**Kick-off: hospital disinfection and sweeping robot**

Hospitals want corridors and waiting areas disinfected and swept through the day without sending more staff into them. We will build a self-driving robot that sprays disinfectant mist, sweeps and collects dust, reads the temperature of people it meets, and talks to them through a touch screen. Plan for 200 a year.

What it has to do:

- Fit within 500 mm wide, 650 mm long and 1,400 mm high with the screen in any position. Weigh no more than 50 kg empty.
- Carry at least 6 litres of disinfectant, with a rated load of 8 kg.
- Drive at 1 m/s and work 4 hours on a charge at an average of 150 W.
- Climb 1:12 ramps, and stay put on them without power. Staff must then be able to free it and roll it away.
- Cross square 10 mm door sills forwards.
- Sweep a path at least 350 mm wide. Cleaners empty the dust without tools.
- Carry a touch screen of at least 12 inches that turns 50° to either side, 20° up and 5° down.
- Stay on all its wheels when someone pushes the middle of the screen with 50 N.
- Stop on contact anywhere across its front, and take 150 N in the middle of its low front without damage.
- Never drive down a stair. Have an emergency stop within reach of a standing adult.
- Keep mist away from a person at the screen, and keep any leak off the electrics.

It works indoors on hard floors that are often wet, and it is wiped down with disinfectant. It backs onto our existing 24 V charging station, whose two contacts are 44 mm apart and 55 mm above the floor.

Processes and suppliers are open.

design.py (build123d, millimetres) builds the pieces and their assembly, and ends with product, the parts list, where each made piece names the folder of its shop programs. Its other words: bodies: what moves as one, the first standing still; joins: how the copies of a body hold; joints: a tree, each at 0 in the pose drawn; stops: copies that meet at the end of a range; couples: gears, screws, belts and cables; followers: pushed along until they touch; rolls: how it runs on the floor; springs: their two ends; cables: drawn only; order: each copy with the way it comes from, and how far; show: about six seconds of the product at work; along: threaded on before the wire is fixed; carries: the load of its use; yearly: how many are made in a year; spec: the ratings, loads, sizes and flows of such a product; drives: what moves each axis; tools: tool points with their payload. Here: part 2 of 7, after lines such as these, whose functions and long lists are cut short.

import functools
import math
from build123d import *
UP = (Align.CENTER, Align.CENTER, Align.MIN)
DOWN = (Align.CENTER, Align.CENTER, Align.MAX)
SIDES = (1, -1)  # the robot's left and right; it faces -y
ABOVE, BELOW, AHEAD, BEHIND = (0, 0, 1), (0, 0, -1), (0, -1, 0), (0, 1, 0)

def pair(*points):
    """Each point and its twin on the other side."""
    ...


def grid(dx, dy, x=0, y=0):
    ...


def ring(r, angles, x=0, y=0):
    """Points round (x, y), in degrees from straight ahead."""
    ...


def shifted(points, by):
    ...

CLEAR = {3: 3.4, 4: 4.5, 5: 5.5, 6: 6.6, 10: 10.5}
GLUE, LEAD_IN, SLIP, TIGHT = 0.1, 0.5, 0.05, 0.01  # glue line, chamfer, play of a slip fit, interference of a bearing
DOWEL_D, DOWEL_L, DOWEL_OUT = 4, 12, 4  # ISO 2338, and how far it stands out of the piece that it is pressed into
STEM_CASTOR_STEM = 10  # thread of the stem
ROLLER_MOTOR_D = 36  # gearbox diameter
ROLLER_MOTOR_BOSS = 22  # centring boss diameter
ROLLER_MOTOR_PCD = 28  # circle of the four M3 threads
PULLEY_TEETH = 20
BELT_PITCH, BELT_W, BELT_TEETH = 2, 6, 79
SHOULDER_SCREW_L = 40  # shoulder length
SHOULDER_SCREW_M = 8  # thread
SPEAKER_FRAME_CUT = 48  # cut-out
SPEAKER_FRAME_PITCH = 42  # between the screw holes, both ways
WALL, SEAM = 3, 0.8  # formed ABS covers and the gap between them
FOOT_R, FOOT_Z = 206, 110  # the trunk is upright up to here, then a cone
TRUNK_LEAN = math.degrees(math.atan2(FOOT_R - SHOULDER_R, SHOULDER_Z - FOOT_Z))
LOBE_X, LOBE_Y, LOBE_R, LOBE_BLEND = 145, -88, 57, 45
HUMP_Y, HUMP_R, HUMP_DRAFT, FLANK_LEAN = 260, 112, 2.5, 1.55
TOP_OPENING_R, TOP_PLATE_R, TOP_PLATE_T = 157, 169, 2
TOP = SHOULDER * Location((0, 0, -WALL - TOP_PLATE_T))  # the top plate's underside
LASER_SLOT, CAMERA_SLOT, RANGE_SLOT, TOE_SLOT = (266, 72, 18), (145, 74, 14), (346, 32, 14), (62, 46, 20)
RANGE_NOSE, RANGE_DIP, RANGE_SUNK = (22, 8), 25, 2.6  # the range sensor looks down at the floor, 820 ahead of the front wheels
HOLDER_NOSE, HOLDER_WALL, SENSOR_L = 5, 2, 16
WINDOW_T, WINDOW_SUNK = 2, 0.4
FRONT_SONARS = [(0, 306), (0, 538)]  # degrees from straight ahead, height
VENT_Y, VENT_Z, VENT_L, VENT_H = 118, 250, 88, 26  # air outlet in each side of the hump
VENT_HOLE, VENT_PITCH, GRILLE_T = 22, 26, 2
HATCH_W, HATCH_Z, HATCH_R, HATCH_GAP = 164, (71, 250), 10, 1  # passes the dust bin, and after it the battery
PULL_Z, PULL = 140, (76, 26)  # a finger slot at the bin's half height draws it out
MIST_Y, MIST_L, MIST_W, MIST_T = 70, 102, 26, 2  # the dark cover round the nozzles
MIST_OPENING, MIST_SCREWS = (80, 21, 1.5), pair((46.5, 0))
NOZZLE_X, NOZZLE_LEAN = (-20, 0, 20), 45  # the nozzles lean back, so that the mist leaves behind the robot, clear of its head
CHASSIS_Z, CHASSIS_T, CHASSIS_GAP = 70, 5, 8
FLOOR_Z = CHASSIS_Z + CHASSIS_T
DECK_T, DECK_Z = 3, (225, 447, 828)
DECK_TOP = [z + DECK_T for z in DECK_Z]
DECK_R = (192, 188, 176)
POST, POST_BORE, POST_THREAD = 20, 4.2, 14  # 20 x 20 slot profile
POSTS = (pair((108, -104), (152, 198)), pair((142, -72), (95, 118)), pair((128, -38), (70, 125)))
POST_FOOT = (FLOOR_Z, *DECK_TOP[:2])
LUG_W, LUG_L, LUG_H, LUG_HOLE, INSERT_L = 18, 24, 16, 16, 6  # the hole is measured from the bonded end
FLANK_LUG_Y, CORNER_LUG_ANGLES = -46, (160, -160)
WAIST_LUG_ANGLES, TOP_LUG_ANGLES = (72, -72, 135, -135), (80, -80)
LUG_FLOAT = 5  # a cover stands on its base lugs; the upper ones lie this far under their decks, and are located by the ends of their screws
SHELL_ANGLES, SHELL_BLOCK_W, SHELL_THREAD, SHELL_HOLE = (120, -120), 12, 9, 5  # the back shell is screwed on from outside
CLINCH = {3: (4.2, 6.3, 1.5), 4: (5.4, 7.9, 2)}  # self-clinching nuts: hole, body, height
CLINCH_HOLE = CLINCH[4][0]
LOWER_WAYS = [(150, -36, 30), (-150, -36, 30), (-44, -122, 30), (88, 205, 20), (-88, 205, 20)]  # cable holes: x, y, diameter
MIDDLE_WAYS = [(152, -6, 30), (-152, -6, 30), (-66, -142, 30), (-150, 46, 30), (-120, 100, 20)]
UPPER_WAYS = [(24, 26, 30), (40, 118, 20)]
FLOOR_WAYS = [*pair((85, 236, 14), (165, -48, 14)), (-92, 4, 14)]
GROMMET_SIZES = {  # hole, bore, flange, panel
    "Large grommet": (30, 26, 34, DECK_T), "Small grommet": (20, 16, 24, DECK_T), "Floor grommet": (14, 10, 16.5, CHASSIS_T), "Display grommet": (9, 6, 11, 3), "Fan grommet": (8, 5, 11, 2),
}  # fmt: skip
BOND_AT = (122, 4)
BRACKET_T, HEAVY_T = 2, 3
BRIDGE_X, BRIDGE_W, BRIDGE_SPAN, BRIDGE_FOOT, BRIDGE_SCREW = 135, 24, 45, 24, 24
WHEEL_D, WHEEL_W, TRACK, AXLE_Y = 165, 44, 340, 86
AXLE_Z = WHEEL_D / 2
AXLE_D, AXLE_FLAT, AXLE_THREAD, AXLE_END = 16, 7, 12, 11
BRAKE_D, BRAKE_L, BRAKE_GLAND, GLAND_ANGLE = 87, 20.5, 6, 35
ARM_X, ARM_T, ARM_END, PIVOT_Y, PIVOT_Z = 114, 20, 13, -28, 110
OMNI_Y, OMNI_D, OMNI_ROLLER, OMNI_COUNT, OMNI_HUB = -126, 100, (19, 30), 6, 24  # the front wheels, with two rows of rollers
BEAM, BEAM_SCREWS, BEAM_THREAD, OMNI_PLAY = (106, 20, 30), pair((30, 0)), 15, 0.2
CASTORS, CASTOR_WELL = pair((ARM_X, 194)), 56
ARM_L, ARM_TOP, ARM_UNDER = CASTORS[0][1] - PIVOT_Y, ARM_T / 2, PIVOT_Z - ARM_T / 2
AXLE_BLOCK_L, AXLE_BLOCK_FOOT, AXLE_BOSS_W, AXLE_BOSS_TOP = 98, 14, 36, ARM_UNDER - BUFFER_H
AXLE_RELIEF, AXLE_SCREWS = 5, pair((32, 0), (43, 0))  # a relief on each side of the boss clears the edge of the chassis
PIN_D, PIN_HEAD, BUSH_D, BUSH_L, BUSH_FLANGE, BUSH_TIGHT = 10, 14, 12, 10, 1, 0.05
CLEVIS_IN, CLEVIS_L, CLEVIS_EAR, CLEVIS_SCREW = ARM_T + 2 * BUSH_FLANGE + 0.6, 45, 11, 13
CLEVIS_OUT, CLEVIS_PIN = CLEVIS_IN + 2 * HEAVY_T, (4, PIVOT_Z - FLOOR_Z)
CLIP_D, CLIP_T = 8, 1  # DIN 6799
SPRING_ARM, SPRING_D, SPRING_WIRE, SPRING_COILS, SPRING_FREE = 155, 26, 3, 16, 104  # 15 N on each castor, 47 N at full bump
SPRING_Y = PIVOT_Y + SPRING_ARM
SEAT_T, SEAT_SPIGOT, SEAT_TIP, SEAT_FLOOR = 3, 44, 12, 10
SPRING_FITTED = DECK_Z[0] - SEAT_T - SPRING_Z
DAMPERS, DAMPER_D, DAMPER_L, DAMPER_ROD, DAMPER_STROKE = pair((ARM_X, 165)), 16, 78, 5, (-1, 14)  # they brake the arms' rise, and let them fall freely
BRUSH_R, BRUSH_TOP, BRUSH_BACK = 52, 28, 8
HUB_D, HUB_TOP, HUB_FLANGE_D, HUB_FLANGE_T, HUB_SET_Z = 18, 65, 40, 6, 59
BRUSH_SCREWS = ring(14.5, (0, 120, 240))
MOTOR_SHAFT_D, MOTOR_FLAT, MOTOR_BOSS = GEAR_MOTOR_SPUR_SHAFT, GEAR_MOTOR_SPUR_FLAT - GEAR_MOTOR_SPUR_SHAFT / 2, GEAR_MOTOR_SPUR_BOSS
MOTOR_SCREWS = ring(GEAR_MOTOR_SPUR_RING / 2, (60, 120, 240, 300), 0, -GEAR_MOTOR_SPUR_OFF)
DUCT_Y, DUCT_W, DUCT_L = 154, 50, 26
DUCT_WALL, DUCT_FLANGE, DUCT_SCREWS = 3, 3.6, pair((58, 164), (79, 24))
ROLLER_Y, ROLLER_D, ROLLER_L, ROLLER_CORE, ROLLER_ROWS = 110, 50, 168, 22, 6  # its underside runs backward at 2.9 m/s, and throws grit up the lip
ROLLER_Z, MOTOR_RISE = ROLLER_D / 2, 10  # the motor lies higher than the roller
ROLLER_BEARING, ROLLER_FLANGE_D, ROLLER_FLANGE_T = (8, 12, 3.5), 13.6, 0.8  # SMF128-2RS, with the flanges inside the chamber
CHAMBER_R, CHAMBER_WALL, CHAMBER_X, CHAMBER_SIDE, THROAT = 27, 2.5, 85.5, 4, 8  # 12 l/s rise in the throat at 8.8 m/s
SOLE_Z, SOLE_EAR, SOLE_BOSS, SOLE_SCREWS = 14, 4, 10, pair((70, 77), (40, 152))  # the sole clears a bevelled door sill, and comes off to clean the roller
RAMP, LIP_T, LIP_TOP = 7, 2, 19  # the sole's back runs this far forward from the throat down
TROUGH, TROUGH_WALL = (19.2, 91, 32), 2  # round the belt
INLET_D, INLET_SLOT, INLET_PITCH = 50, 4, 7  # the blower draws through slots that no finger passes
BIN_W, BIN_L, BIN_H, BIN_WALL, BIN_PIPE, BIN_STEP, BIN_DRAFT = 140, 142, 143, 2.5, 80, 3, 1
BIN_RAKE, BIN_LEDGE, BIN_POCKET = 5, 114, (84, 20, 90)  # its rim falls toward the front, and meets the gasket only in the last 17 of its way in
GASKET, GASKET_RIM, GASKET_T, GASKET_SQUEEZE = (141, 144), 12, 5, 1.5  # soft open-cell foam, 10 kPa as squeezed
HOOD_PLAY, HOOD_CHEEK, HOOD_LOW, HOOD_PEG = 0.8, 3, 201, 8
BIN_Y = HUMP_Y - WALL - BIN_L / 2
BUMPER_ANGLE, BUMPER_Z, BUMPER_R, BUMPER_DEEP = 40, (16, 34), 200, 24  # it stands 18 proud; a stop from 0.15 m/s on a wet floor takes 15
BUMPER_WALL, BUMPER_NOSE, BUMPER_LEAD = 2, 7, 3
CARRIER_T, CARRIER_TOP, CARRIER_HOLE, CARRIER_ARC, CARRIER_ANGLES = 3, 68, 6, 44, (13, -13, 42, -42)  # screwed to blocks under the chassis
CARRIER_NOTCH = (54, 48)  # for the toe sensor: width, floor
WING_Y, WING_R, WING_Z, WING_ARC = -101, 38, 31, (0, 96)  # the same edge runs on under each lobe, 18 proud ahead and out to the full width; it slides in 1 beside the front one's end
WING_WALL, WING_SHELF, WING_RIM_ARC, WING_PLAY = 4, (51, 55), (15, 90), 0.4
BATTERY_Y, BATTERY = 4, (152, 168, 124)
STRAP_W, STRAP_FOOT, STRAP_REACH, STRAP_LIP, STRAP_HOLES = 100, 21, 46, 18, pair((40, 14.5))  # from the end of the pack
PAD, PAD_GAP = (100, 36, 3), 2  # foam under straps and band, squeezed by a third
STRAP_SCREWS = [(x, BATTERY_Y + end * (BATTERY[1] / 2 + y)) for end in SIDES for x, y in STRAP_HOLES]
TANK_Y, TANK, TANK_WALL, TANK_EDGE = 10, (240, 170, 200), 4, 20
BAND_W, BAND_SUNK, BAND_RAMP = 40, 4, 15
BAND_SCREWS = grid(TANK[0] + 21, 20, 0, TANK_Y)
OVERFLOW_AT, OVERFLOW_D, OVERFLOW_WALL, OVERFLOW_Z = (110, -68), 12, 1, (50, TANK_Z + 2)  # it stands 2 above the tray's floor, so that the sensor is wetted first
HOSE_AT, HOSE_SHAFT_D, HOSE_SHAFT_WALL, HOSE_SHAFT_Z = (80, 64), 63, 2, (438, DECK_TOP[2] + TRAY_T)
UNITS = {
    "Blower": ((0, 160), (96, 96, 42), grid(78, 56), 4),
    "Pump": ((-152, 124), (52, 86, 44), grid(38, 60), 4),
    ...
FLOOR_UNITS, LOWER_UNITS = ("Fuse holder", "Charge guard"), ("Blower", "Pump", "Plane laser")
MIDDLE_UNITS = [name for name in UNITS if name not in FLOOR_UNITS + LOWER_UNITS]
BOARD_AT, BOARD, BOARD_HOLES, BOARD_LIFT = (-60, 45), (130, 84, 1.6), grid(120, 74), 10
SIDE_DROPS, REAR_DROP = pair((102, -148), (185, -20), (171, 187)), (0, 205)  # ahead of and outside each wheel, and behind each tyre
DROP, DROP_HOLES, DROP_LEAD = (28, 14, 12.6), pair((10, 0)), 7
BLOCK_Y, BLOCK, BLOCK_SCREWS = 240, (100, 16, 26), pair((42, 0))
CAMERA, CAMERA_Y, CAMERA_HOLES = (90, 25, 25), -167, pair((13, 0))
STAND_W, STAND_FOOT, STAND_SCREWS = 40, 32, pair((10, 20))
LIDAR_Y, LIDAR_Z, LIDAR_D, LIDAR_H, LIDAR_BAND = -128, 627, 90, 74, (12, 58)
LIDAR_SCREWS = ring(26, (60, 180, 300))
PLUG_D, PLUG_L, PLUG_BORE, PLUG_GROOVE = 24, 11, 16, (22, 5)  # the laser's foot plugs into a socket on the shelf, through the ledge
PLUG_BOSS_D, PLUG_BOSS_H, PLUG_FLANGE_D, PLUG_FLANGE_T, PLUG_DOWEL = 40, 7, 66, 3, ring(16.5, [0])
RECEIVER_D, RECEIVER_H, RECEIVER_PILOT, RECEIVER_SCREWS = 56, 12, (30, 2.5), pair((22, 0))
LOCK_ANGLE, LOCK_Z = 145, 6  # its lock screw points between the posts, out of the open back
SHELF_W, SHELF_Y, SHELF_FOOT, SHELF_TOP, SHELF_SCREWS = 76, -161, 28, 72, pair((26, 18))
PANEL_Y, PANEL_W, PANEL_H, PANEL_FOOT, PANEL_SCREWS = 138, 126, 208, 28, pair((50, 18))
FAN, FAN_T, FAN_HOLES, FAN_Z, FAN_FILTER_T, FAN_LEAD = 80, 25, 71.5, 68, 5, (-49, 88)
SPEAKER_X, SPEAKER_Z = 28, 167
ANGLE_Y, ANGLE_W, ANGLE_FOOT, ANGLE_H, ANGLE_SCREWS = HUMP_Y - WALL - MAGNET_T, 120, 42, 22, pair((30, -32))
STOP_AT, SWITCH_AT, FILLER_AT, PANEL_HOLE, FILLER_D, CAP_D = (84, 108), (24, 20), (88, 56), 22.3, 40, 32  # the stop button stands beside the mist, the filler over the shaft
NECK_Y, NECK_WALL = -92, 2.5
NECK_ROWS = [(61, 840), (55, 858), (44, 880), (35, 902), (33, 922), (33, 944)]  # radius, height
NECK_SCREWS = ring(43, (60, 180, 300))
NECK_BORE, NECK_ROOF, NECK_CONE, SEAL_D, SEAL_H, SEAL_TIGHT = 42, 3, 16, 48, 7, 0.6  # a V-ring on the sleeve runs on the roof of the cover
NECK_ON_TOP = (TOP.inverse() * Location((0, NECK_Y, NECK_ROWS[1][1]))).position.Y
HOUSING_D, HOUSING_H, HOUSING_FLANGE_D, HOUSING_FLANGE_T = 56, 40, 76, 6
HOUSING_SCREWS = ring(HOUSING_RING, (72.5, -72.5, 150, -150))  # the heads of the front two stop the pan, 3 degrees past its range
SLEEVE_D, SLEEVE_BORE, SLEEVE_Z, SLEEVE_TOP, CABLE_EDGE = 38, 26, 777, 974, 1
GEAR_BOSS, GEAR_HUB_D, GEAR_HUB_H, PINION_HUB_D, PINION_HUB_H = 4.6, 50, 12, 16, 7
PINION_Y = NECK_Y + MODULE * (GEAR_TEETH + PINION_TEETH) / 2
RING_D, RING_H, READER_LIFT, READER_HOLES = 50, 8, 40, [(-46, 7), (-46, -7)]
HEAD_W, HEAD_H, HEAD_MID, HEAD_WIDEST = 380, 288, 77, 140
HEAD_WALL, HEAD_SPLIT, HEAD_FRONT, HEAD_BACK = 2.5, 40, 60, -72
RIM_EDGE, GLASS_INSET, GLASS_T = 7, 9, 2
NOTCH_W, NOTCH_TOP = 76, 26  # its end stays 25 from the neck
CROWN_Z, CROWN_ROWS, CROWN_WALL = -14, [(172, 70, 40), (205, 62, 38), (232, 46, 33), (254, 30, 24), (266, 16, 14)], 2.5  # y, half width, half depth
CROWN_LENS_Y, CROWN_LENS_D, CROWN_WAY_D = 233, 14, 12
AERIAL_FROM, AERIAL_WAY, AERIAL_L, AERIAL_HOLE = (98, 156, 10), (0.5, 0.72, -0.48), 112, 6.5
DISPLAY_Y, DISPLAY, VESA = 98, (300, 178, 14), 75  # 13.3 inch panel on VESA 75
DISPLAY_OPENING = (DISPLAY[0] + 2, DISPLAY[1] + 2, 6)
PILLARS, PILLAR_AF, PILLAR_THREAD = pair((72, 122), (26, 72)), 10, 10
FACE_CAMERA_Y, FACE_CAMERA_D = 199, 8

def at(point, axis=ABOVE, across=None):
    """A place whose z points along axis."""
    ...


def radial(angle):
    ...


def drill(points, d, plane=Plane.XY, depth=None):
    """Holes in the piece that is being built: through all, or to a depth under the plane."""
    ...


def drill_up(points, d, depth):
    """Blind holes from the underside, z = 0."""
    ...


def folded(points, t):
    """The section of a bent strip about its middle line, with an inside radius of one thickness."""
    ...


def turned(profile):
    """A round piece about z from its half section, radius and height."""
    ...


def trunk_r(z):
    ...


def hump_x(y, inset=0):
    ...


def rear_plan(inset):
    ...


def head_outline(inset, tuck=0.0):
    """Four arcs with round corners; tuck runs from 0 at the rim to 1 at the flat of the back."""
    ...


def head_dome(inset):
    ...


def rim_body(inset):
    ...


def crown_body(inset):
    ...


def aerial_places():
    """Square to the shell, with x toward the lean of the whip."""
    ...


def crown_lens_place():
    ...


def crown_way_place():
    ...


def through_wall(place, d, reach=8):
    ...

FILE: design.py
def make_head_rim():
    with BuildPart() as rim:
        add(rim_body(0))
        add(rim_body(HEAD_WALL), mode=Mode.SUBTRACT)
        split(bisect_by=Plane.XY.offset(HEAD_SPLIT + SEAM / 2), keep=Keep.TOP)
        with BuildSketch(Plane.XY.offset(HEAD_FRONT)):  # for display and camera
            with Locations((0, DISPLAY_Y)):
                RectangleRounded(*DISPLAY_OPENING)
            with Locations((0, FACE_CAMERA_Y)):
                Circle(FACE_CAMERA_D / 2)
        extrude(amount=-2 * HEAD_WALL, mode=Mode.SUBTRACT)
    return rim.part


def make_head_back():
    with BuildPart() as back:
        add(head_dome(0))
        split(bisect_by=Plane.XY.offset(HEAD_SPLIT - SEAM / 2), keep=Keep.BOTTOM)
        add(head_dome(HEAD_WALL), mode=Mode.SUBTRACT)
        with BuildSketch():  # the neck swings in this notch
            with Locations((0, NOTCH_TOP - HEAD_H / 2)):
                SlotOverall(HEAD_H, NOTCH_W, rotation=90)
        extrude(amount=HEAD_H, both=True, mode=Mode.SUBTRACT)
        drill(PILLARS, CLEAR[4])
        for place in aerial_places():
            through_wall(place, AERIAL_HOLE)
        through_wall(crown_way_place(), CROWN_WAY_D, 12)  # lead of the thermal camera
    return back.part


def make_face_glass():
    with BuildPart() as glass:
        extrude(head_outline(GLASS_INSET), GLASS_T)
    return glass.part


def make_crown():
    with BuildPart() as crown:
        add(crown_body(0))
        add(crown_body(CROWN_WALL), mode=Mode.SUBTRACT)
        add(head_dome(0).moved(Pos(0, 2 * GLUE, 0)), mode=Mode.SUBTRACT)
        through_wall(crown_lens_place(), CROWN_LENS_D)
    return crown.part


NECK_UPRIGHT = (TOP * Location((0, NECK_ON_TOP, TOP_PLATE_T))).inverse() * Location((0, NECK_Y, 0))


def neck_body(inset):
    """The flared neck, upright on the sloping top plate, which is z = 0."""
    with BuildPart() as body:
        with BuildSketch(Plane.XZ):
            with BuildLine():
                side = Spline(*[(r - inset, z) for r, z in NECK_ROWS])
                Polyline(side @ 1, (0, NECK_ROWS[-1][1]), (0, NECK_ROWS[0][1]), side @ 0)
            make_face()
        revolve(axis=Axis.Z)
    return body.part.moved(NECK_UPRIGHT)


def make_neck_cover():
    wall, top, bore = NECK_ROWS[-1][0] - NECK_WALL / 2, NECK_ROWS[-1][1], NECK_BORE / 2
    roof = turned([(bore, top), (wall, top), (wall, top - NECK_ROOF - NECK_CONE), (bore, top - NECK_ROOF)])  # a cone underneath, so that it prints without support
    with BuildPart() as bosses:
        with Locations(*NECK_SCREWS):
            Cylinder(4, 30, align=UP)
        add(neck_body(NECK_WALL / 2), mode=Mode.INTERSECT)
    with BuildPart() as cover:
        add(neck_body(0))
        add(neck_body(NECK_WALL), mode=Mode.SUBTRACT)
        split(bisect_by=Plane.XY, keep=Keep.TOP)
        add(bosses.part)
        add(roof.moved(NECK_UPRIGHT))
        drill_up(NECK_SCREWS, 2.3, 9)
    return cover.part


BRIDGE_SCREWS = grid(2 * BRIDGE_X, 2 * BRIDGE_SCREW)


def make_top_plate():
    with BuildPart() as plate:
        with BuildSketch():
            Circle(TOP_PLATE_R)
            with Locations((0, MIST_Y)):
                RectangleRounded(*MIST_OPENING, mode=Mode.SUBTRACT)
        extrude(amount=TOP_PLATE_T)
        drill(shifted(MIST_SCREWS, (0, MIST_Y)), CLINCH[3][0])
        drill([(0, NECK_ON_TOP)], GEAR_HUB_D + 10)
        drill(shifted(NECK_SCREWS, (0, NECK_ON_TOP)), CLEAR[3])
        drill([STOP_AT, SWITCH_AT], PANEL_HOLE)  # behind the head
        drill([FILLER_AT], FILLER_D + 0.5)
        drill(BRIDGE_SCREWS, CLEAR[4])
    return plate.part


def make_spray_cover():
    """The spray bar hangs under it, and lifts out with it."""
    with BuildPart() as cover:
        with BuildSketch():
            SlotOverall(MIST_L, MIST_W)
        extrude(amount=MIST_T)
        drill([(x, 0) for x in NOZZLE_X], 13)
        drill(MIST_SCREWS, CLEAR[3])
    return cover.part


def window_r(slot):
    return trunk_r(slot[0]) - WINDOW_SUNK


def window_size(slot):
    return slot[1] - 6 * GLUE, slot[2] - 2 * GLUE


def window(slot):
    """A dark pane, bent to the trunk; its outer crest is at the origin."""
    with BuildPart() as pane:
        with BuildSketch(Plane.XZ):
            with Locations((0, -window_r(slot))):
                Circle(window_r(slot))
                Circle(window_r(slot) - WINDOW_T, mode=Mode.SUBTRACT)
        extrude(amount=slot[2], both=True)
        with BuildSketch():
            SlotOverall(*window_size(slot))
        extrude(amount=-slot[1], mode=Mode.INTERSECT)
    return pane.part


def make_laser_window():
    return window(LASER_SLOT)


def make_camera_window():
    return window(CAMERA_SLOT)


def make_vent_grille():
    with BuildPart() as grille:
        with BuildSketch():
            SlotOverall(VENT_L, VENT_H)
            with GridLocations(1, 7, 1, 3):
                SlotOverall(VENT_L - 16, 4, mode=Mode.SUBTRACT)
        extrude(amount=GRILLE_T)
    return grille.part


def make_hatch():
    with BuildPart() as hatch:
        with BuildSketch():
            with Locations((0, sum(HATCH_Z) / 2)):
                RectangleRounded(HATCH_W - 2 * HATCH_GAP, HATCH_Z[1] - HATCH_Z[0] - 2 * HATCH_GAP, HATCH_R - HATCH_GAP)
            with Locations((0, PULL_Z)):
                SlotOverall(*PULL, mode=Mode.SUBTRACT)
        extrude(amount=WALL)
    return hatch.part


RANGE_AIM = Location((0, 0, -RANGE_SUNK), (RANGE_DIP, 0, 0))


def make_range_holder():
    """Its nose fills the slot in the front shell; the sensor goes into its sloping pocket from behind, up to a lip."""
    with BuildPart() as holder:
        with BuildSketch(Plane(RANGE_AIM)):
            SlotOverall(*(size + 2 * HOLDER_WALL for size in RANGE_NOSE))
        extrude(amount=-SENSOR_L)
        split(bisect_by=Plane.XY.offset(LEAD_IN - HOLDER_NOSE), keep=Keep.BOTTOM)
        with BuildSketch():
            SlotOverall(*(size - 2 * GLUE for size in RANGE_SLOT[1:]))
        extrude(amount=-HOLDER_NOSE)
        with BuildSketch(Plane(RANGE_AIM)):
            SlotOverall(*RANGE_NOSE)
        extrude(amount=-SENSOR_L, mode=Mode.SUBTRACT)
        with BuildSketch(Plane(RANGE_AIM)):
            SlotOverall(*(size - 3 for size in RANGE_NOSE))
        extrude(amount=SENSOR_L, mode=Mode.SUBTRACT)
    return holder.part


CARRIER_R, CARRIER_SCREW_Z, BUMPER_MID = BUMPER_R - CARRIER_T, CHASSIS_Z - LUG_H / 2, sum(BUMPER_Z) / 2


def bow_end(angle):
    """The upright plane in which a bow round the front begins."""
    return Plane((0, 0, 0), radial(-angle), radial(-angle - 90))


def on_carrier(angle, z):
    return at(radial(angle) * BUMPER_R + Vector(0, 0, z), radial(angle))


def make_bumper_carrier():
    """A strip rolled round the front, between the lobes."""
    with BuildPart() as carrier:
        with BuildSketch(bow_end(CARRIER_ARC)):
            with Locations((CARRIER_R, BUMPER_Z[0])):
                Rectangle(CARRIER_T, CARRIER_TOP - BUMPER_Z[0], align=Align.MIN)
        revolve(axis=Axis.Z, revolution_arc=2 * CARRIER_ARC)
        through_wall(on_carrier(0, BUMPER_MID), CARRIER_HOLE)  # the bumper's lead
        for angle in CARRIER_ANGLES:
            through_wall(on_carrier(angle, CARRIER_SCREW_Z), CLEAR[4])
        with Locations((0, -FOOT_R, CARRIER_NOTCH[1])):
            Box(CARRIER_NOTCH[0], FOOT_R, CARRIER_TOP, align=UP, mode=Mode.SUBTRACT)
    return carrier.part


def safety_edge(r, half):
    """A hollow bow with closed ends, from z = 0 up; the contact strips in its nose are not drawn"""
    high = BUMPER_Z[1] - BUMPER_Z[0]
    with BuildPart() as edge:
        for inset, mode in ((0, Mode.ADD), (BUMPER_WALL, Mode.SUBTRACT)):
            angle = half - math.degrees(inset / r)
            with BuildSketch(bow_end(angle)) as section:
                with Locations((r + inset, high / 2)):
                    Rectangle(BUMPER_DEEP - 2 * inset, high - 2 * inset, align=(Align.MIN, Align.CENTER))
                fillet(section.vertices().group_by(Axis.X)[-1], BUMPER_NOSE - inset)
            revolve(axis=Axis.Z, revolution_arc=2 * angle, mode=mode)
        through_wall(at((0, -r, high / 2), AHEAD), BUMPER_LEAD)
    return edge.part


WING_MID, WING_HALF, WING_LEAD_Z = sum(WING_ARC) / 2, (WING_ARC[1] - WING_ARC[0]) / 2, WING_Z + BUMPER_MID - BUMPER_Z[0]


def bow(radii, heights, arc):
    with BuildPart() as piece:
        with BuildSketch(bow_end(-arc[0])):
            with Locations((radii[0], heights[0])):
                Rectangle(radii[1] - radii[0], heights[1] - heights[0], align=Align.MIN)
        revolve(axis=Axis.Z, revolution_arc=arc[1] - arc[0])
    return piece.part


def make_left_corner_carrier():
    """About the lobe's axis. Its rim is bonded into the lobe and passes a blow on to the edge of the chassis"""
    inside, centre, wall = LOBE_R - WALL - 2 * GLUE, Pos(0, WING_Y - LOBE_Y), WING_R - WING_WALL
    with BuildPart() as carrier:
        add(bow((wall, LOBE_R), WING_SHELF, WING_ARC).moved(centre))
        Cylinder(inside, FLOOR_Z, align=UP, mode=Mode.INTERSECT)
        add(bow((wall, WING_R), (WING_Z, WING_SHELF[1]), WING_ARC).moved(centre))
        add(bow((LOBE_R - WALL - CHASSIS_GAP + WING_PLAY, inside), (WING_SHELF[0], FLOOR_Z), WING_RIM_ARC))
        through_wall(centre * at(radial(WING_MID) * WING_R + Vector(0, 0, WING_LEAD_Z), radial(WING_MID)), CARRIER_HOLE)
    return carrier.part


def make_right_corner_carrier():
    with BuildPart() as carrier:
        add(make_left_corner_carrier())
        mirror(about=Plane.YZ, mode=Mode.REPLACE)
    return carrier.part


def lug(lean, width=LUG_W, hole=5):
    """A block that meets a cover with its end, with its hole at the origin."""
    slant = LUG_H / 2 * math.tan(math.radians(lean))
    with BuildPart() as block:
        with BuildSketch(Plane.XZ):
            Polygon((LUG_HOLE - LUG_L, 0), (LUG_HOLE + slant, 0), (LUG_HOLE - slant, LUG_H), (LUG_HOLE - LUG_L, LUG_H), align=None)
        extrude(amount=width / 2, both=True)
        drill([(0, 0)], hole)
    return block.part


def make_square_lug():
    return lug(0)


def make_slant_lug():
    return lug(TRUNK_LEAN, hole=CLEAR[4])


def make_top_lug():
    return lug(TRUNK_LEAN)


def block_end(lean):
    return Plane(at((LUG_HOLE, 0, LUG_H / 2), (1, 0, math.tan(math.radians(lean)))))


def tapped_block(lean):
    """Screwed to a plate of the frame, with a cover screwed to its end"""
    with BuildPart() as block:
        add(lug(lean, SHELL_BLOCK_W, 4))
        drill([(0, 0)], 4, block_end(lean), SHELL_THREAD)
    return block.part


def make_shell_block():
    return tapped_block(TRUNK_LEAN)


def make_bumper_block():
    return tapped_block(0)


def lug_points(r, angles, x=0, y=0, width=LUG_W, gap=GLUE):
    """Where the holes of lugs lie whose corners stand a gap off a wall of that radius."""
    return ring(math.sqrt((r - gap) ** 2 - width**2 / 4) - LUG_HOLE, angles, x, y)


CORNER_Y = HUMP_Y - HUMP_R
CORNER_X = hump_x(CORNER_Y) - HUMP_R / math.cos(math.radians(HUMP_DRAFT))
FLANK_ANGLE = 90 - math.degrees(math.atan2(FOOT_R - LOBE_X - LOBE_R, -LOBE_Y))
FLANK_LUG = ring(-LUG_HOLE - GLUE, [FLANK_ANGLE], FOOT_R - WALL + FLANK_LUG_Y / math.tan(math.radians(FLANK_ANGLE)), FLANK_LUG_Y)
BASE_LUGS = pair(*FLANK_LUG, *lug_points(HUMP_R - WALL, CORNER_LUG_ANGLES[:1], CORNER_X, CORNER_Y))
WAIST_LUG_Z, TOP_LUG_Z = (z - LUG_FLOAT - LUG_H for z in DECK_Z[1:])
WAIST_LUGS = lug_points(trunk_r(WAIST_LUG_Z + LUG_H / 2) - WALL, WAIST_LUG_ANGLES)
SHELL_BLOCK_Z = (DECK_TOP[1], DECK_Z[2] - LUG_H)
SHELL_BLOCKS = [lug_points(trunk_r(z + LUG_H / 2) - WALL, SHELL_ANGLES, width=SHELL_BLOCK_W, gap=0) for z in SHELL_BLOCK_Z]
TOP_LUGS = lug_points(trunk_r(TOP_LUG_Z + LUG_H / 2) - WALL, TOP_LUG_ANGLES)
BUMPER_BLOCKS = lug_points(CARRIER_R, CARRIER_ANGLES, width=SHELL_BLOCK_W, gap=0)


# ---------------------------------------------------------------- frame


def base_outline(r, lobes=0):
    """A round front, and a rear that follows the hump."""
    gap = FOOT_R - WALL - r
    with BuildSketch(mode=Mode.PRIVATE) as outline:
        add(rear_plan(WALL + gap))
        Circle(r)
        if lobes:
            with Locations(*pair((LOBE_X, LOBE_Y))):
                Circle(lobes)
            Polygon((-r, 0), (-LOBE_X - lobes, LOBE_Y), (LOBE_X + lobes, LOBE_Y), (r, 0), align=None)
    return outline.sketch


def brush_motor_screws():
    return [p for lobe in pair((LOBE_X, LOBE_Y)) for p in shifted(MOTOR_SCREWS, lobe)]


AXLE_BLOCK_SCREWS = [(side * ARM_X, AXLE_Y + y) for side in SIDES for y, _ in AXLE_SCREWS]
CLEVIS_SCREWS = pair(*[(ARM_X, PIVOT_Y - CLEVIS_PIN[0] + s * CLEVIS_SCREW) for s in SIDES])
DROP_SCREWS = [p for place in SIDE_DROPS for p in shifted([(y, x) for x, y in DROP_HOLES], place)] + shifted(DROP_HOLES, REAR_DROP)
OMNI_X = (BEAM[0] + SHOULDER_SCREW_L) / 2


def unit_screws(*names):
    return [p for name in names for p in shifted(UNITS[name][2], UNITS[name][0])]


def make_chassis():
    wheel, brake, boss = ((TRACK - WHEEL_W) / 2 - 4, WHEEL_D + 8), (ARM_X + ARM_T / 2 + 1, BRAKE_D + 7), (ARM_X - ARM_T / 2 - AXLE_END - 5, AXLE_BOSS_W + 0.4)  # notches: inner end, length
    with BuildPart() as chassis:
        with BuildSketch():
            add(base_outline(FOOT_R - WALL - CHASSIS_GAP, LOBE_R - WALL - CHASSIS_GAP))
            for x, length in (wheel, brake, boss):
                with Locations(*pair((x + FOOT_R / 2, AXLE_Y))):
                    RectangleRounded(FOOT_R, length, 4, mode=Mode.SUBTRACT)
            with Locations(*pair((OMNI_X + 0.5, OMNI_Y - OMNI_D / 2))):  # front wheels
                RectangleRounded(SHOULDER_SCREW_L + 3, 2 * OMNI_D, 4, mode=Mode.SUBTRACT)
            with Locations((0, -FOOT_R)):  # toe sensor
                RectangleRounded(TOE_SLOT[1] + 8, 72, 4, mode=Mode.SUBTRACT)
            with Locations((0, DUCT_Y)):
                SlotOverall(DUCT_W, DUCT_L, mode=Mode.SUBTRACT)
        extrude(amount=CHASSIS_T)
        drill(CASTORS, CASTOR_WELL)
        drill(pair((LOBE_X, LOBE_Y)), MOTOR_BOSS + 0.5)
        drill(brush_motor_screws(), 3.6)
        drill(DROP_SCREWS, 3)
        drill(BASE_LUGS + BUMPER_BLOCKS, CLEAR[4])
        drill(POSTS[0], CLEAR[5])
        drill(SIDE_DROPS, DROP_LEAD)
        drill([OVERFLOW_AT], OVERFLOW_D + 1)
        pierce(FLOOR_WAYS, [])
        drill(AXLE_BLOCK_SCREWS + CLEVIS_SCREWS + STRAP_SCREWS + shifted(BEAM_SCREWS, (0, OMNI_Y)), 5)
        drill(DUCT_SCREWS + shifted(BLOCK_SCREWS, (0, BLOCK_Y)) + shifted(STAND_SCREWS, (0, CAMERA_Y)) + unit_screws(*FLOOR_UNITS), 4)
    return chassis.part


def pierce(ways, names):
    for x, y, d in ways:
        drill([(x, y)], d)
    for name in names:
        drill(unit_screws(name), CLEAR[UNITS[name][3]])


HOOD_W, HOOD_L, HOOD_Y = BIN_W + 2 * (HOOD_PLAY + HOOD_CHEEK), GASKET[1] + 1, -2  # y from the middle of the bin
HOOD_PEGS = pair(((BIN_W - HOOD_PEG) / 2, 0))
SPRINGS = pair((ARM_X, SPRING_Y))
MIDDLE_UNIT_SCREWS = unit_screws(*MIDDLE_UNITS)


def make_lower_deck():
    with BuildPart() as deck:
        with BuildSketch():
            add(base_outline(DECK_R[0]))
            with Locations((0, BIN_Y + HOOD_Y)):  # the deck is the dust bin's lid
                RectangleRounded(HOOD_W, HOOD_L, 4)
            for x in range(-3 * INLET_PITCH, 4 * INLET_PITCH, INLET_PITCH):
                with Locations(*shifted([(x, 0)], UNITS["Blower"][0])):
                    SlotOverall(round(math.sqrt(INLET_D**2 - 4 * x**2)), INLET_SLOT, rotation=90, mode=Mode.SUBTRACT)
        extrude(amount=DECK_T)
        pierce([*LOWER_WAYS, (*OVERFLOW_AT, OVERFLOW_D + 1)], LOWER_UNITS)
        drill(shifted(HOOD_PEGS, (0, BIN_Y)), HOOD_PEG + 0.4)
        drill(SPRINGS, CLINCH_HOLE)
        drill(POSTS[0] + POSTS[1] + DAMPERS, CLEAR[5])
        drill(BAND_SCREWS + shifted(ANGLE_SCREWS, (0, ANGLE_Y)), CLEAR[4])
    return deck.part


def make_middle_deck():
    with BuildPart() as deck:
        Cylinder(DECK_R[1], DECK_T, align=UP)
        pierce([*MIDDLE_WAYS, (*HOSE_AT, HOSE_SHAFT_D + 1)], [])
        drill([*POSTS[1], *POSTS[2], BOND_AT], CLEAR[5])
        drill(SHELL_BLOCKS[0] + shifted(SHELF_SCREWS, (0, SHELF_Y)) + shifted(PANEL_SCREWS, (0, PANEL_Y)), CLEAR[4])
        drill(shifted(BOARD_HOLES, BOARD_AT), CLEAR[3])
        drill(MIDDLE_UNIT_SCREWS + WAIST_LUGS, CLINCH_HOLE)
    return deck.part


BRIDGE_FEET = grid(2 * BRIDGE_X, 2 * BRIDGE_SPAN + BRIDGE_FOOT + 6)
PAN_MOTOR_SCREWS = [(-x, PINION_Y - y) for x, y in MOTOR_SCREWS]


def make_upper_deck():
    with BuildPart() as deck:
        Cylinder(DECK_R[2], DECK_T, align=UP)
        drill(WAIST_LUGS, 20)  # for the driver, down to the waist screws
        pierce([*UPPER_WAYS, (*HOSE_AT, HOSE_SHAFT_D + 1), (0, NECK_Y, HOUSING_D + 0.3), (0, PINION_Y, MOTOR_BOSS + 0.5)], [])
        drill(POSTS[2], CLEAR[5])
        drill(TOP_LUGS + SHELL_BLOCKS[1] + BRIDGE_FEET + shifted(HOUSING_SCREWS, (0, NECK_Y)), CLEAR[4])
        drill(PAN_MOTOR_SCREWS + shifted(READER_HOLES, (0, NECK_Y)), CLEAR[3])
    return deck.part


def post_section():
    with BuildSketch(mode=Mode.PRIVATE) as section:
        Rectangle(POST, POST)
        with PolarLocations(0, 4):
            Polygon((10, -3), (10, 3), (8.2, 3), (8.2, 5.5), (6.8, 5.5), (4.2, 2.9), (4.2, -2.9), (6.8, -5.5), (8.2, -5.5), (8.2, -3), align=None, mode=Mode.SUBTRACT)
        Circle(POST_BORE / 2, mode=Mode.SUBTRACT)
    return section.sketch


def post(tier):
    length = DECK_Z[tier] - POST_FOOT[tier]
    with BuildPart() as piece:
        extrude(post_section(), length)
        drill([(0, 0)], 5, Plane.XY.offset(length), POST_THREAD)
        drill_up([(0, 0)], 5, POST_THREAD)
    return piece.part


def make_lower_post():
    return post(0)


def make_middle_post():
    return post(1)


def make_upper_post():
    return post(2)


def strip(points, t, width, plane=Plane.YZ):
    """A bent steel strip through points of its middle line."""
    with BuildPart() as piece:
        with BuildSketch(plane):
            add(folded(points, t))
        extrude(amount=width / 2, both=True)
    return piece.part


def make_battery_strap():
    """One holds each end of the pack, which is y = 0: up from the chassis and over its top, with a lip down each side."""
    t = BRACKET_T
    x, z = BATTERY[0] / 2 + t, BATTERY[2] + PAD_GAP + t / 2
    with BuildPart() as strap:
        add(strip([(t + STRAP_FOOT, t / 2), (t, t / 2), (t, z), (-STRAP_REACH, z)], t, STRAP_W))
        add(strip([(-x, z - STRAP_LIP), (-x, z), (x, z), (x, z - STRAP_LIP)], t, PAD[1], Plane.XZ.offset(STRAP_REACH - PAD[1] / 2)))
        drill(STRAP_HOLES, CLEAR[5])
    return strap.part


BAND_X, BAND_Z, BAND_FOOT = TANK[0] / 2 - BAND_SUNK + BRACKET_T, TANK[2] - BAND_SUNK + PAD_GAP + BRACKET_T / 2, BAND_SCREWS[0][0] + 9


def make_tank_band():
    t, x = BRACKET_T, BAND_X
    with BuildPart() as band:
        add(strip([(-BAND_FOOT, t / 2), (-x, t / 2), (-x, BAND_Z), (x, BAND_Z), (x, t / 2), (BAND_FOOT, t / 2)], t, BAND_W, Plane.XZ))
        drill(shifted(BAND_SCREWS, (0, -TANK_Y)), CLINCH_HOLE)
    return band.part


def make_foam_pad():
    with BuildPart() as pad:
        with BuildSketch():
            RectangleRounded(*PAD[:2], 4)
        extrude(amount=PAD[2])
    return pad.part


def make_camera_stand():
    t, high = BRACKET_T, CAMERA_SLOT[0] - FLOOR_Z
    with BuildPart() as stand:
        add(strip([(STAND_FOOT, t / 2), (t / 2, t / 2), (t / 2, high + CAMERA[2] / 2)], t, STAND_W))
        drill(STAND_SCREWS, CLEAR[4])
        drill(shifted(CAMERA_HOLES, (0, high)), CLEAR[3], Plane.XZ)
    return stand.part


PLUG_H = PLUG_L + PLUG_BOSS_H + PLUG_FLANGE_T
RECEIVER_Z = LIDAR_Z - PLUG_FLANGE_T - PLUG_BOSS_H - RECEIVER_H
SHELF_H = RECEIVER_Z - DECK_TOP[1]


def make_laser_shelf():
    t = HEAVY_T
    with BuildPart() as shelf:
        add(strip([(SHELF_FOOT, t / 2), (-t / 2, t / 2), (-t / 2, SHELF_H - t / 2), (SHELF_TOP, SHELF_H - t / 2)], t, SHELF_W))
        drill(SHELF_SCREWS, CLINCH_HOLE, Plane.XY.offset(t), t)
        drill(shifted(RECEIVER_SCREWS, (0, LIDAR_Y - SHELF_Y)), CLEAR[4], Plane.XY.offset(SHELF_H), t)
        drill([(0, LIDAR_Y - SHELF_Y)], RECEIVER_PILOT[0] + 0.3, Plane.XY.offset(SHELF_H), t)
        drill([(0, FRONT_SONARS[1][1] - DECK_TOP[1])], 30, Plane.XZ)  # for the sonar's plug
    return shelf.part


PLUG_R, PLUG_NECK = (PLUG_D - SLIP) / 2, [LOCK_Z - RECEIVER_H + PLUG_L + side * PLUG_GROOVE[1] / 2 for side in (-1, 1)]

PLUG_PROFILE = [
    (PLUG_BORE / 2 + CABLE_EDGE, 0), (PLUG_R - LEAD_IN, 0), (PLUG_R, LEAD_IN), (PLUG_R, PLUG_NECK[0]), (PLUG_GROOVE[0] / 2, PLUG_NECK[0]), (PLUG_GROOVE[0] / 2, PLUG_NECK[1]), (PLUG_R, PLUG_NECK[1]),
    (PLUG_R, PLUG_L), (PLUG_BOSS_D / 2, PLUG_L), (PLUG_BOSS_D / 2, PLUG_L + PLUG_BOSS_H), (PLUG_FLANGE_D / 2, PLUG_L + PLUG_BOSS_H), (PLUG_FLANGE_D / 2, PLUG_H),
    (PLUG_BORE / 2, PLUG_H), (PLUG_BORE / 2, CABLE_EDGE),
]  # fmt: skip
RECEIVER_PROFILE = [
    (PLUG_D / 2, -RECEIVER_PILOT[1]), (RECEIVER_PILOT[0] / 2 - LEAD_IN, -RECEIVER_PILOT[1]), (RECEIVER_PILOT[0] / 2, LEAD_IN - RECEIVER_PILOT[1]), (RECEIVER_PILOT[0] / 2, 0),
    (RECEIVER_D / 2, 0), (RECEIVER_D / 2, RECEIVER_H), (PLUG_D / 2 + 2 * LEAD_IN, RECEIVER_H), (PLUG_D / 2, RECEIVER_H - 2 * LEAD_IN),
]  # fmt: skip
LOCK = Plane(at(radial(LOCK_ANGLE) * RECEIVER_D / 2 + Vector(0, 0, LOCK_Z), radial(LOCK_ANGLE)))
COUNTERSINK_D = 9  # ISO 10642 M4


def make_laser_foot():
    """Screwed under the laser on the bench. A dowel clocks it, and the lock screw bears in its groove."""
    with BuildPart() as foot:
        add(turned(PLUG_PROFILE))
        with Locations(Plane.XY.offset(PLUG_L + PLUG_BOSS_H).reverse()), Locations(*[(x, -y) for x, y in LIDAR_SCREWS]):
            CounterSinkHole(CLEAR[4] / 2, COUNTERSINK_D / 2, PLUG_FLANGE_T, 90)
        drill(PLUG_DOWEL, DOWEL_D - TIGHT)
    return foot.part


def make_laser_socket():
    with BuildPart() as socket:
        add(turned(RECEIVER_PROFILE))
        drill(RECEIVER_SCREWS, 4)
        drill(PLUG_DOWEL, DOWEL_D + 0.1, Plane.XY.offset(RECEIVER_H), DOWEL_OUT + 2)
        drill([(0, 0)], 4, LOCK, RECEIVER_D / 2)
    return socket.part


FAN_SCREWS = grid(FAN_HOLES, FAN_HOLES, 0, FAN_Z)
SPEAKERS = pair((SPEAKER_X, SPEAKER_Z))
SPEAKER_SCREWS = [p for x, z in SPEAKERS for p in grid(SPEAKER_FRAME_PITCH, SPEAKER_FRAME_PITCH, x, z)]


def make_fan_panel():
    t = BRACKET_T
    with BuildPart() as panel:
        add(strip([(PANEL_FOOT, t / 2), (t / 2, t / 2), (t / 2, PANEL_H)], t, PANEL_W))
        drill(PANEL_SCREWS, CLINCH_HOLE)
        drill([(0, FAN_Z)], FAN - 4, Plane.XZ)
        drill(SPEAKERS, SPEAKER_FRAME_CUT, Plane.XZ)
        drill(FAN_SCREWS, CLINCH_HOLE, Plane.XZ)
        drill(SPEAKER_SCREWS, CLINCH[3][0], Plane.XZ)
        drill([FAN_LEAD], GROMMET_SIZES["Fan grommet"][0], Plane.XZ)
    return panel.part


def make_hatch_angle():
    """The hatch's magnets close on it."""
    t = BRACKET_T
    with BuildPart() as angle:
        add(strip([(-ANGLE_FOOT, t / 2), (-t / 2, t / 2), (-t / 2, ANGLE_H)], t, ANGLE_W))
        drill(ANGLE_SCREWS, CLINCH_HOLE)
    return angle.part


def make_top_bridge():
    """Stands on the upper deck and carries the sloping top plate."""
    t = BRACKET_T
    under = Plane(Location((0, 0, -DECK_TOP[2])) * TOP)
    ends = [(y, under.offset(-t / 2).intersect(Axis((0, y, 0), ABOVE)).Z) for y in (-BRIDGE_SPAN, BRIDGE_SPAN)]
    foot = BRIDGE_SPAN + BRIDGE_FOOT
    with BuildPart() as bridge:
        add(strip([(-foot, t / 2), (-BRIDGE_SPAN, t / 2), *ends, (BRIDGE_SPAN, t / 2), (foot, t / 2)], t, BRIDGE_W))
        drill([(0, y) for _, y in BRIDGE_FEET[:2]], CLINCH_HOLE)
        drill([(0, y) for _, y in BRIDGE_SCREWS[:2]], CLINCH_HOLE, under, t + 1)
    return bridge.part


# ---------------------------------------------------------------- suspension

AXLE_SEAT = CHASSIS_Z - AXLE_Z  # the block's feet lie under the chassis; its origin is the axle
AXLE_SOLE = Plane(at((0, AXLE_SEAT - AXLE_BLOCK_FOOT, 0), AHEAD))


def axle_block_outline(relief=AXLE_RELIEF):
    with BuildSketch(mode=Mode.PRIVATE) as outline:
        with Locations((0, AXLE_SEAT - AXLE_BLOCK_FOOT)):
            Rectangle(AXLE_BLOCK_L, AXLE_BLOCK_FOOT, align=(Align.CENTER, Align.MIN))
            Rectangle(AXLE_BOSS_W, AXLE_BOSS_TOP - CHASSIS_Z + AXLE_BLOCK_FOOT, align=(Align.CENTER, Align.MIN))
        fillet(outline.vertices().group_by(Axis.Y)[-1], 4)
        if relief:
            with Locations(*pair((AXLE_BOSS_W / 2 + relief, AXLE_SEAT))):
                Circle(relief, mode=Mode.SUBTRACT)
    return outline.sketch


def make_axle_block():
    """Its boss stands in a notch of the chassis, and holds the fixed axle of a hub motor."""
    with BuildPart() as block:
        extrude(axle_block_outline(), ARM_T / 2, both=True)
        drill([(0, 0)], AXLE_D)
        chamfer(block.edges().filter_by(GeomType.CIRCLE).filter_by(lambda e: e.is_closed), LEAD_IN)
        drill(AXLE_SCREWS, CLEAR[5], AXLE_SOLE, AXLE_BLOCK_FOOT)
        drill([(0, 0)], 6, AXLE_SOLE, -AXLE_SOLE.origin.Y)  # set screw on the axle's flat
    return block.part


BEAM_ENDS = [Plane(at((side * BEAM[0] / 2, 0, OMNI_D / 2 - CHASSIS_Z), (side, 0, 0))) for side in SIDES]


def make_axle_beam():
    """Under the chassis, z = 0; a front wheel turns on a shoulder screw in each end."""
    with BuildPart() as beam:
        Box(*BEAM, align=DOWN)
        drill(BEAM_SCREWS, CLEAR[5])
        for end in BEAM_ENDS:
            drill([(0, 0)], SHOULDER_SCREW_M, end, BEAM_THREAD)
    return beam.part


ARM_BACK = Plane((0, ARM_TOP, 0), (1, 0, 0), BEHIND)


def make_swing_arm():
    with BuildPart() as arm:
        with Locations((ARM_L / 2, 0, 0)):
            Box(ARM_L + 2 * ARM_END, ARM_T, ARM_T)
        drill([(0, 0)], BUSH_D)
        chamfer(arm.edges().filter_by(GeomType.CIRCLE), LEAD_IN)
        drill([(SPRING_ARM, 0)], 4, ARM_BACK, ARM_T)
        drill([(ARM_L, 0)], CLEAR[STEM_CASTOR_STEM], ARM_BACK, ARM_T)
    return arm.part


def make_arm_clevis():
    t, high = HEAVY_T, CLEVIS_PIN[1]
    x = (CLEVIS_IN + t) / 2
    with BuildPart() as clevis:
        add(strip([(-x, high + CLEVIS_EAR), (-x, t / 2), (x, t / 2), (x, high + CLEVIS_EAR)], t, CLEVIS_L, Plane.XZ))
        drill([(0, s * CLEVIS_SCREW) for s in SIDES], CLEAR[5])
        drill([CLEVIS_PIN], PIN_D, Plane.YZ)
    return clevis.part


PIN_R, PIN_GROOVE = (PIN_D - SLIP) / 2, CLEVIS_OUT + 0.6
PIN_PROFILE = [
    (0, 0), (PIN_HEAD / 2 - LEAD_IN, 0), (PIN_HEAD / 2, LEAD_IN), (PIN_HEAD / 2, 3), (PIN_R, 3),
    (PIN_R, 3 + PIN_GROOVE), (CLIP_D / 2, 3 + PIN_GROOVE), (CLIP_D / 2, 4.05 + PIN_GROOVE), (PIN_R, 4.05 + PIN_GROOVE),
    (PIN_R, 6 + PIN_GROOVE), (PIN_R - LEAD_IN, 6.5 + PIN_GROOVE), (0, 6.5 + PIN_GROOVE),
]  # fmt: skip
SEAT_H, SEAT_R, SPIGOT_R = SEAT_T + SEAT_SPIGOT, SPRING_D / 2 + 1, SPRING_D / 2 - SPRING_WIRE - 0.5
SEAT_PROFILE = [(CLEAR[4] / 2, 0), (SEAT_R, 0), (SEAT_R, SEAT_T), (SPIGOT_R, SEAT_T), (SPIGOT_R, SEAT_T + 3), (SEAT_TIP / 2, SEAT_H), (4, SEAT_H), (4, SEAT_FLOOR), (CLEAR[4] / 2, SEAT_FLOOR)]


def make_pivot_pin():
    return turned(PIN_PROFILE)


def make_spring_seat():
    """Two of them face each other in the spring, and meet at full bump."""
    return turned(SEAT_PROFILE)


def make_wheel_spring():
    with BuildPart() as spring:
        Cylinder(SPRING_D / 2, SPRING_FITTED, align=UP)
        drill([(0, 0)], SPRING_D - 2 * SPRING_WIRE)
    return spring.part


# ---------------------------------------------------------------- sweeper and sprayer

HUB_H = HUB_TOP - BRUSH_TOP
HUB_PROFILE = [
    (MOTOR_SHAFT_D / 2, 0), (HUB_FLANGE_D / 2, 0), (HUB_FLANGE_D / 2, HUB_FLANGE_T), (HUB_D / 2, HUB_FLANGE_T),
    (HUB_D / 2, HUB_H - LEAD_IN), (HUB_D / 2 - LEAD_IN, HUB_H), (MOTOR_SHAFT_D / 2 + 0.3, HUB_H), (MOTOR_SHAFT_D / 2, HUB_H - 0.3),
]  # fmt: skip


def make_brush_hub():
    with BuildPart() as hub:
        add(turned(HUB_PROFILE))
        drill(BRUSH_SCREWS, 4)
        drill([(0, 0)], 4, Plane(at((0, HUB_D / 2, HUB_SET_Z - BRUSH_TOP), BEHIND)), HUB_D / 2)
    return hub.part


BELT_C = (BELT_TEETH - PULLEY_TEETH) * BELT_PITCH / 2
ROLLER_AT, ROLLER_MOTOR_AT = (ROLLER_Y, ROLLER_Z), (ROLLER_Y - math.sqrt(BELT_C**2 - MOTOR_RISE**2), ROLLER_Z + MOTOR_RISE)
ROLLER_MOTOR_SCREWS = ring(ROLLER_MOTOR_PCD / 2, range(45, 360, 90))
THROAT_Y, SIDE_X = ROLLER_Y + ROLLER_D / 2 + THROAT / 2, CHAMBER_X + CHAMBER_SIDE
SOLE_BACK, RAMP_SLOPE = THROAT_Y + THROAT / 2 + DUCT_WALL, RAMP / (ROLLER_Z - SOLE_Z)


def duct_body(wall, ends):
    """From the throat behind the roller up to the slot in the chassis."""
    with BuildPart() as duct:
        for z, y, width, deep in ((ROLLER_Z, THROAT_Y, 2 * CHAMBER_X, THROAT), (CHASSIS_Z - DUCT_FLANGE, DUCT_Y, DUCT_W, DUCT_L), (CHASSIS_Z, DUCT_Y, DUCT_W, DUCT_L)):
            with BuildSketch(Plane.XY.offset(z)):
                with Locations((0, y)):
                    RectangleRounded(width + 2 * ends, deep + 2 * wall, deep / 2 + wall - LEAD_IN)
        loft(ruled=True)
    return duct.part


def make_floor_nozzle():
    """The upper half of the roller's chamber, with the duct; its sides carry the motor. The floor is z = 0."""
    front, under, motor_foot = DUCT_SCREWS[2][1] - 7, CHASSIS_Z - DUCT_FLANGE, ROLLER_MOTOR_AT[1] - ROLLER_MOTOR_D / 2
    step = ROLLER_Y - CHAMBER_R - CHAMBER_WALL - LEAD_IN
    with BuildPart() as nozzle:
        with BuildSketch(Plane.YZ):
            with Locations(ROLLER_AT):
                Circle(CHAMBER_R + CHAMBER_WALL)
        extrude(amount=CHAMBER_X, both=True)
        split(bisect_by=Plane.XY.offset(ROLLER_Z), keep=Keep.TOP)
        with BuildSketch(Plane.YZ.offset(CHAMBER_X), Plane.YZ.offset(-SIDE_X)):
            Polygon((front, CHASSIS_Z), (front, under), (ROLLER_MOTOR_AT[0] - ROLLER_MOTOR_D / 2, motor_foot), (step, motor_foot), (step, ROLLER_Z), (SOLE_BACK, ROLLER_Z), (THROAT_Y - THROAT, CHASSIS_Z), align=None)
        extrude(amount=CHAMBER_SIDE, dir=(1, 0, 0))
        add(duct_body(DUCT_WALL, CHAMBER_SIDE - LEAD_IN))
        with BuildSketch(Plane.XY.offset(under)):
            with Locations((0, DUCT_Y)):
                RectangleRounded(2 * DUCT_SCREWS[0][0] + 14, DUCT_L + 12, 8)
            with Locations(*pair((SIDE_X - 9, DUCT_SCREWS[2][1]))):
                Rectangle(18, 14)
        extrude(amount=DUCT_FLANGE)
        with Locations(Plane.XY.offset(ROLLER_Z)), Locations(*SOLE_SCREWS):
            Cylinder(SOLE_BOSS / 2, SOLE_BOSS + 1, align=UP)
            Cylinder(2.5, INSERT_L + 1.5, align=UP, mode=Mode.SUBTRACT)
        add(duct_body(0, 0), mode=Mode.SUBTRACT)
        drill([ROLLER_AT], 2 * CHAMBER_R, Plane.YZ.offset(CHAMBER_X), 2 * CHAMBER_X)
        drill([ROLLER_AT], ROLLER_BEARING[1], Plane.YZ)
        drill([ROLLER_MOTOR_AT], ROLLER_MOTOR_BOSS + 0.6, Plane.YZ)  # the play tightens the belt
        drill(shifted(ROLLER_MOTOR_SCREWS, ROLLER_MOTOR_AT), 3.6, Plane.YZ.offset(SIDE_X), CHAMBER_SIDE)
        drill(DUCT_SCREWS, CLEAR[4], Plane.XY.offset(CHASSIS_Z), DUCT_FLANGE)
    return nozzle.part


def sole_section(r, top, foot):
    with BuildSketch(mode=Mode.PRIVATE) as section:
        with Locations(ROLLER_AT):
            Circle(r)
        Polygon(ROLLER_AT, (ROLLER_Y, SOLE_Z), (foot, SOLE_Z), (top, ROLLER_Z), align=None)
        with Locations((ROLLER_Y, SOLE_Z)):
            Rectangle(4 * r, ROLLER_Z - SOLE_Z, align=(Align.CENTER, Align.MIN), mode=Mode.INTERSECT)
    return section.sketch


def make_nozzle_sole():
    """The lower half of the chamber: it holds the roller's bearings up, and shields the belt in a trough."""
    with BuildPart() as sole:
        with Locations((SIDE_X + 0.3, (ROLLER_Y + ROLLER_MOTOR_AT[0]) / 2 - 3, SOLE_Z)):
            Box(*TROUGH, align=(Align.MIN, Align.CENTER, Align.MIN))
            with Locations((0, 0, TROUGH_WALL)):
                Box(TROUGH[0] - TROUGH_WALL, TROUGH[1] - 2 * TROUGH_WALL, TROUGH[2], align=(Align.MIN, Align.CENTER, Align.MIN), mode=Mode.SUBTRACT)
            Box(CHAMBER_SIDE + 0.3, TROUGH[1], TROUGH_WALL, align=(Align.MAX, Align.CENTER, Align.MIN))
        extrude(Plane.YZ * sole_section(CHAMBER_R + CHAMBER_WALL, SOLE_BACK, SOLE_BACK - RAMP), SIDE_X, both=True)
        with BuildSketch(Plane.XY.offset(ROLLER_Z)):
            for x, y in SOLE_SCREWS:
                with Locations((x, y + math.copysign(3, ROLLER_Y - y))):
                    SlotOverall(SOLE_BOSS + 6, SOLE_BOSS, rotation=90)
        extrude(amount=-SOLE_EAR)
        extrude(Plane.YZ * sole_section(CHAMBER_R, SOLE_BACK - DUCT_WALL, SOLE_BACK - RAMP - 1.2), CHAMBER_X, both=True, mode=Mode.SUBTRACT)
        drill([ROLLER_AT], ROLLER_BEARING[1], Plane.YZ.offset(SIDE_X), 2 * SIDE_X)
        drill(SOLE_SCREWS, CLEAR[4])
    return sole.part


BIN_SLOPE = math.tan(math.radians(BIN_DRAFT))
BIN_RIM = Plane(Location((0, BIN_L / 2, BIN_H), (BIN_RAKE, 0, 0)))


def bin_body(inset):
    """The back stands upright for the hatch, so the front has twice the draft; the sides step out for the filter."""
    step = BIN_LEDGE - BIN_WALL + inset
    with BuildPart() as body:
        for low, high, narrower in ((inset, step, BIN_STEP), (step, BIN_H, 0)):
            for z in (low, high):
                draft = (BIN_H - z) * BIN_SLOPE
                with BuildSketch(Plane.XY.offset(z)):
                    with Locations((0, draft)):
                        RectangleRounded(BIN_W - 2 * (inset + draft + narrower), BIN_L - 2 * (inset + draft), 7 - inset)
            loft()
        fillet(body.faces().sort_by(Axis.Z)[0].edges(), 4 - inset)
    return body.part


def bin_pipe(wall):
    """The standpipe keeps the dirt in."""
    with BuildPart() as pipe:
        for z in (0, BIN_PIPE):
            with BuildSketch(Plane.XY.offset(z)):
                with Locations((0, DUCT_Y - BIN_Y - z * BIN_SLOPE)):
                    SlotOverall(*(size + 2 * (wall - z * BIN_SLOPE) for size in (DUCT_W, DUCT_L)))
        loft()
    return pipe.part


def bin_pocket(wall):
    """Room for the fingers behind the hatch's slot; it is open below, for the mould."""
    width, deep, high = BIN_POCKET
    with BuildPart() as pocket:
        for z in (0, high + wall):
            with BuildSketch(Plane.XY.offset(z)):
                with Locations((0, BIN_L / 2 - z * BIN_SLOPE)):
                    RectangleRounded(*(size + 2 * (wall - z * BIN_SLOPE) for size in (width, 2 * deep)), 6 + wall)
        loft()
    return pocket.part


def bin_room():
    with BuildPart() as room:
        add(bin_body(BIN_WALL))
        add([bin_pipe(BIN_WALL), bin_pocket(BIN_WALL)], mode=Mode.SUBTRACT)
    return room.part


def make_dust_bin():
    with BuildPart() as box:
        add(bin_body(0))
        split(bisect_by=BIN_RIM, keep=Keep.BOTTOM)
        for hollow in (bin_room(), bin_pipe(0), bin_pocket(0)):
            add(hollow, mode=Mode.SUBTRACT)
    return box.part


GASKET_ON_BIN = BIN_RIM.location * Location((0, -GASKET[1] / 2 - LEAD_IN, -GASKET_SQUEEZE))


def make_bin_gasket():
    with BuildPart() as gasket:
        with BuildSketch():
            RectangleRounded(*GASKET, 6)
            RectangleRounded(*(size - 2 * GASKET_RIM for size in GASKET), 6, mode=Mode.SUBTRACT)
        extrude(amount=GASKET_T)
    return gasket.part
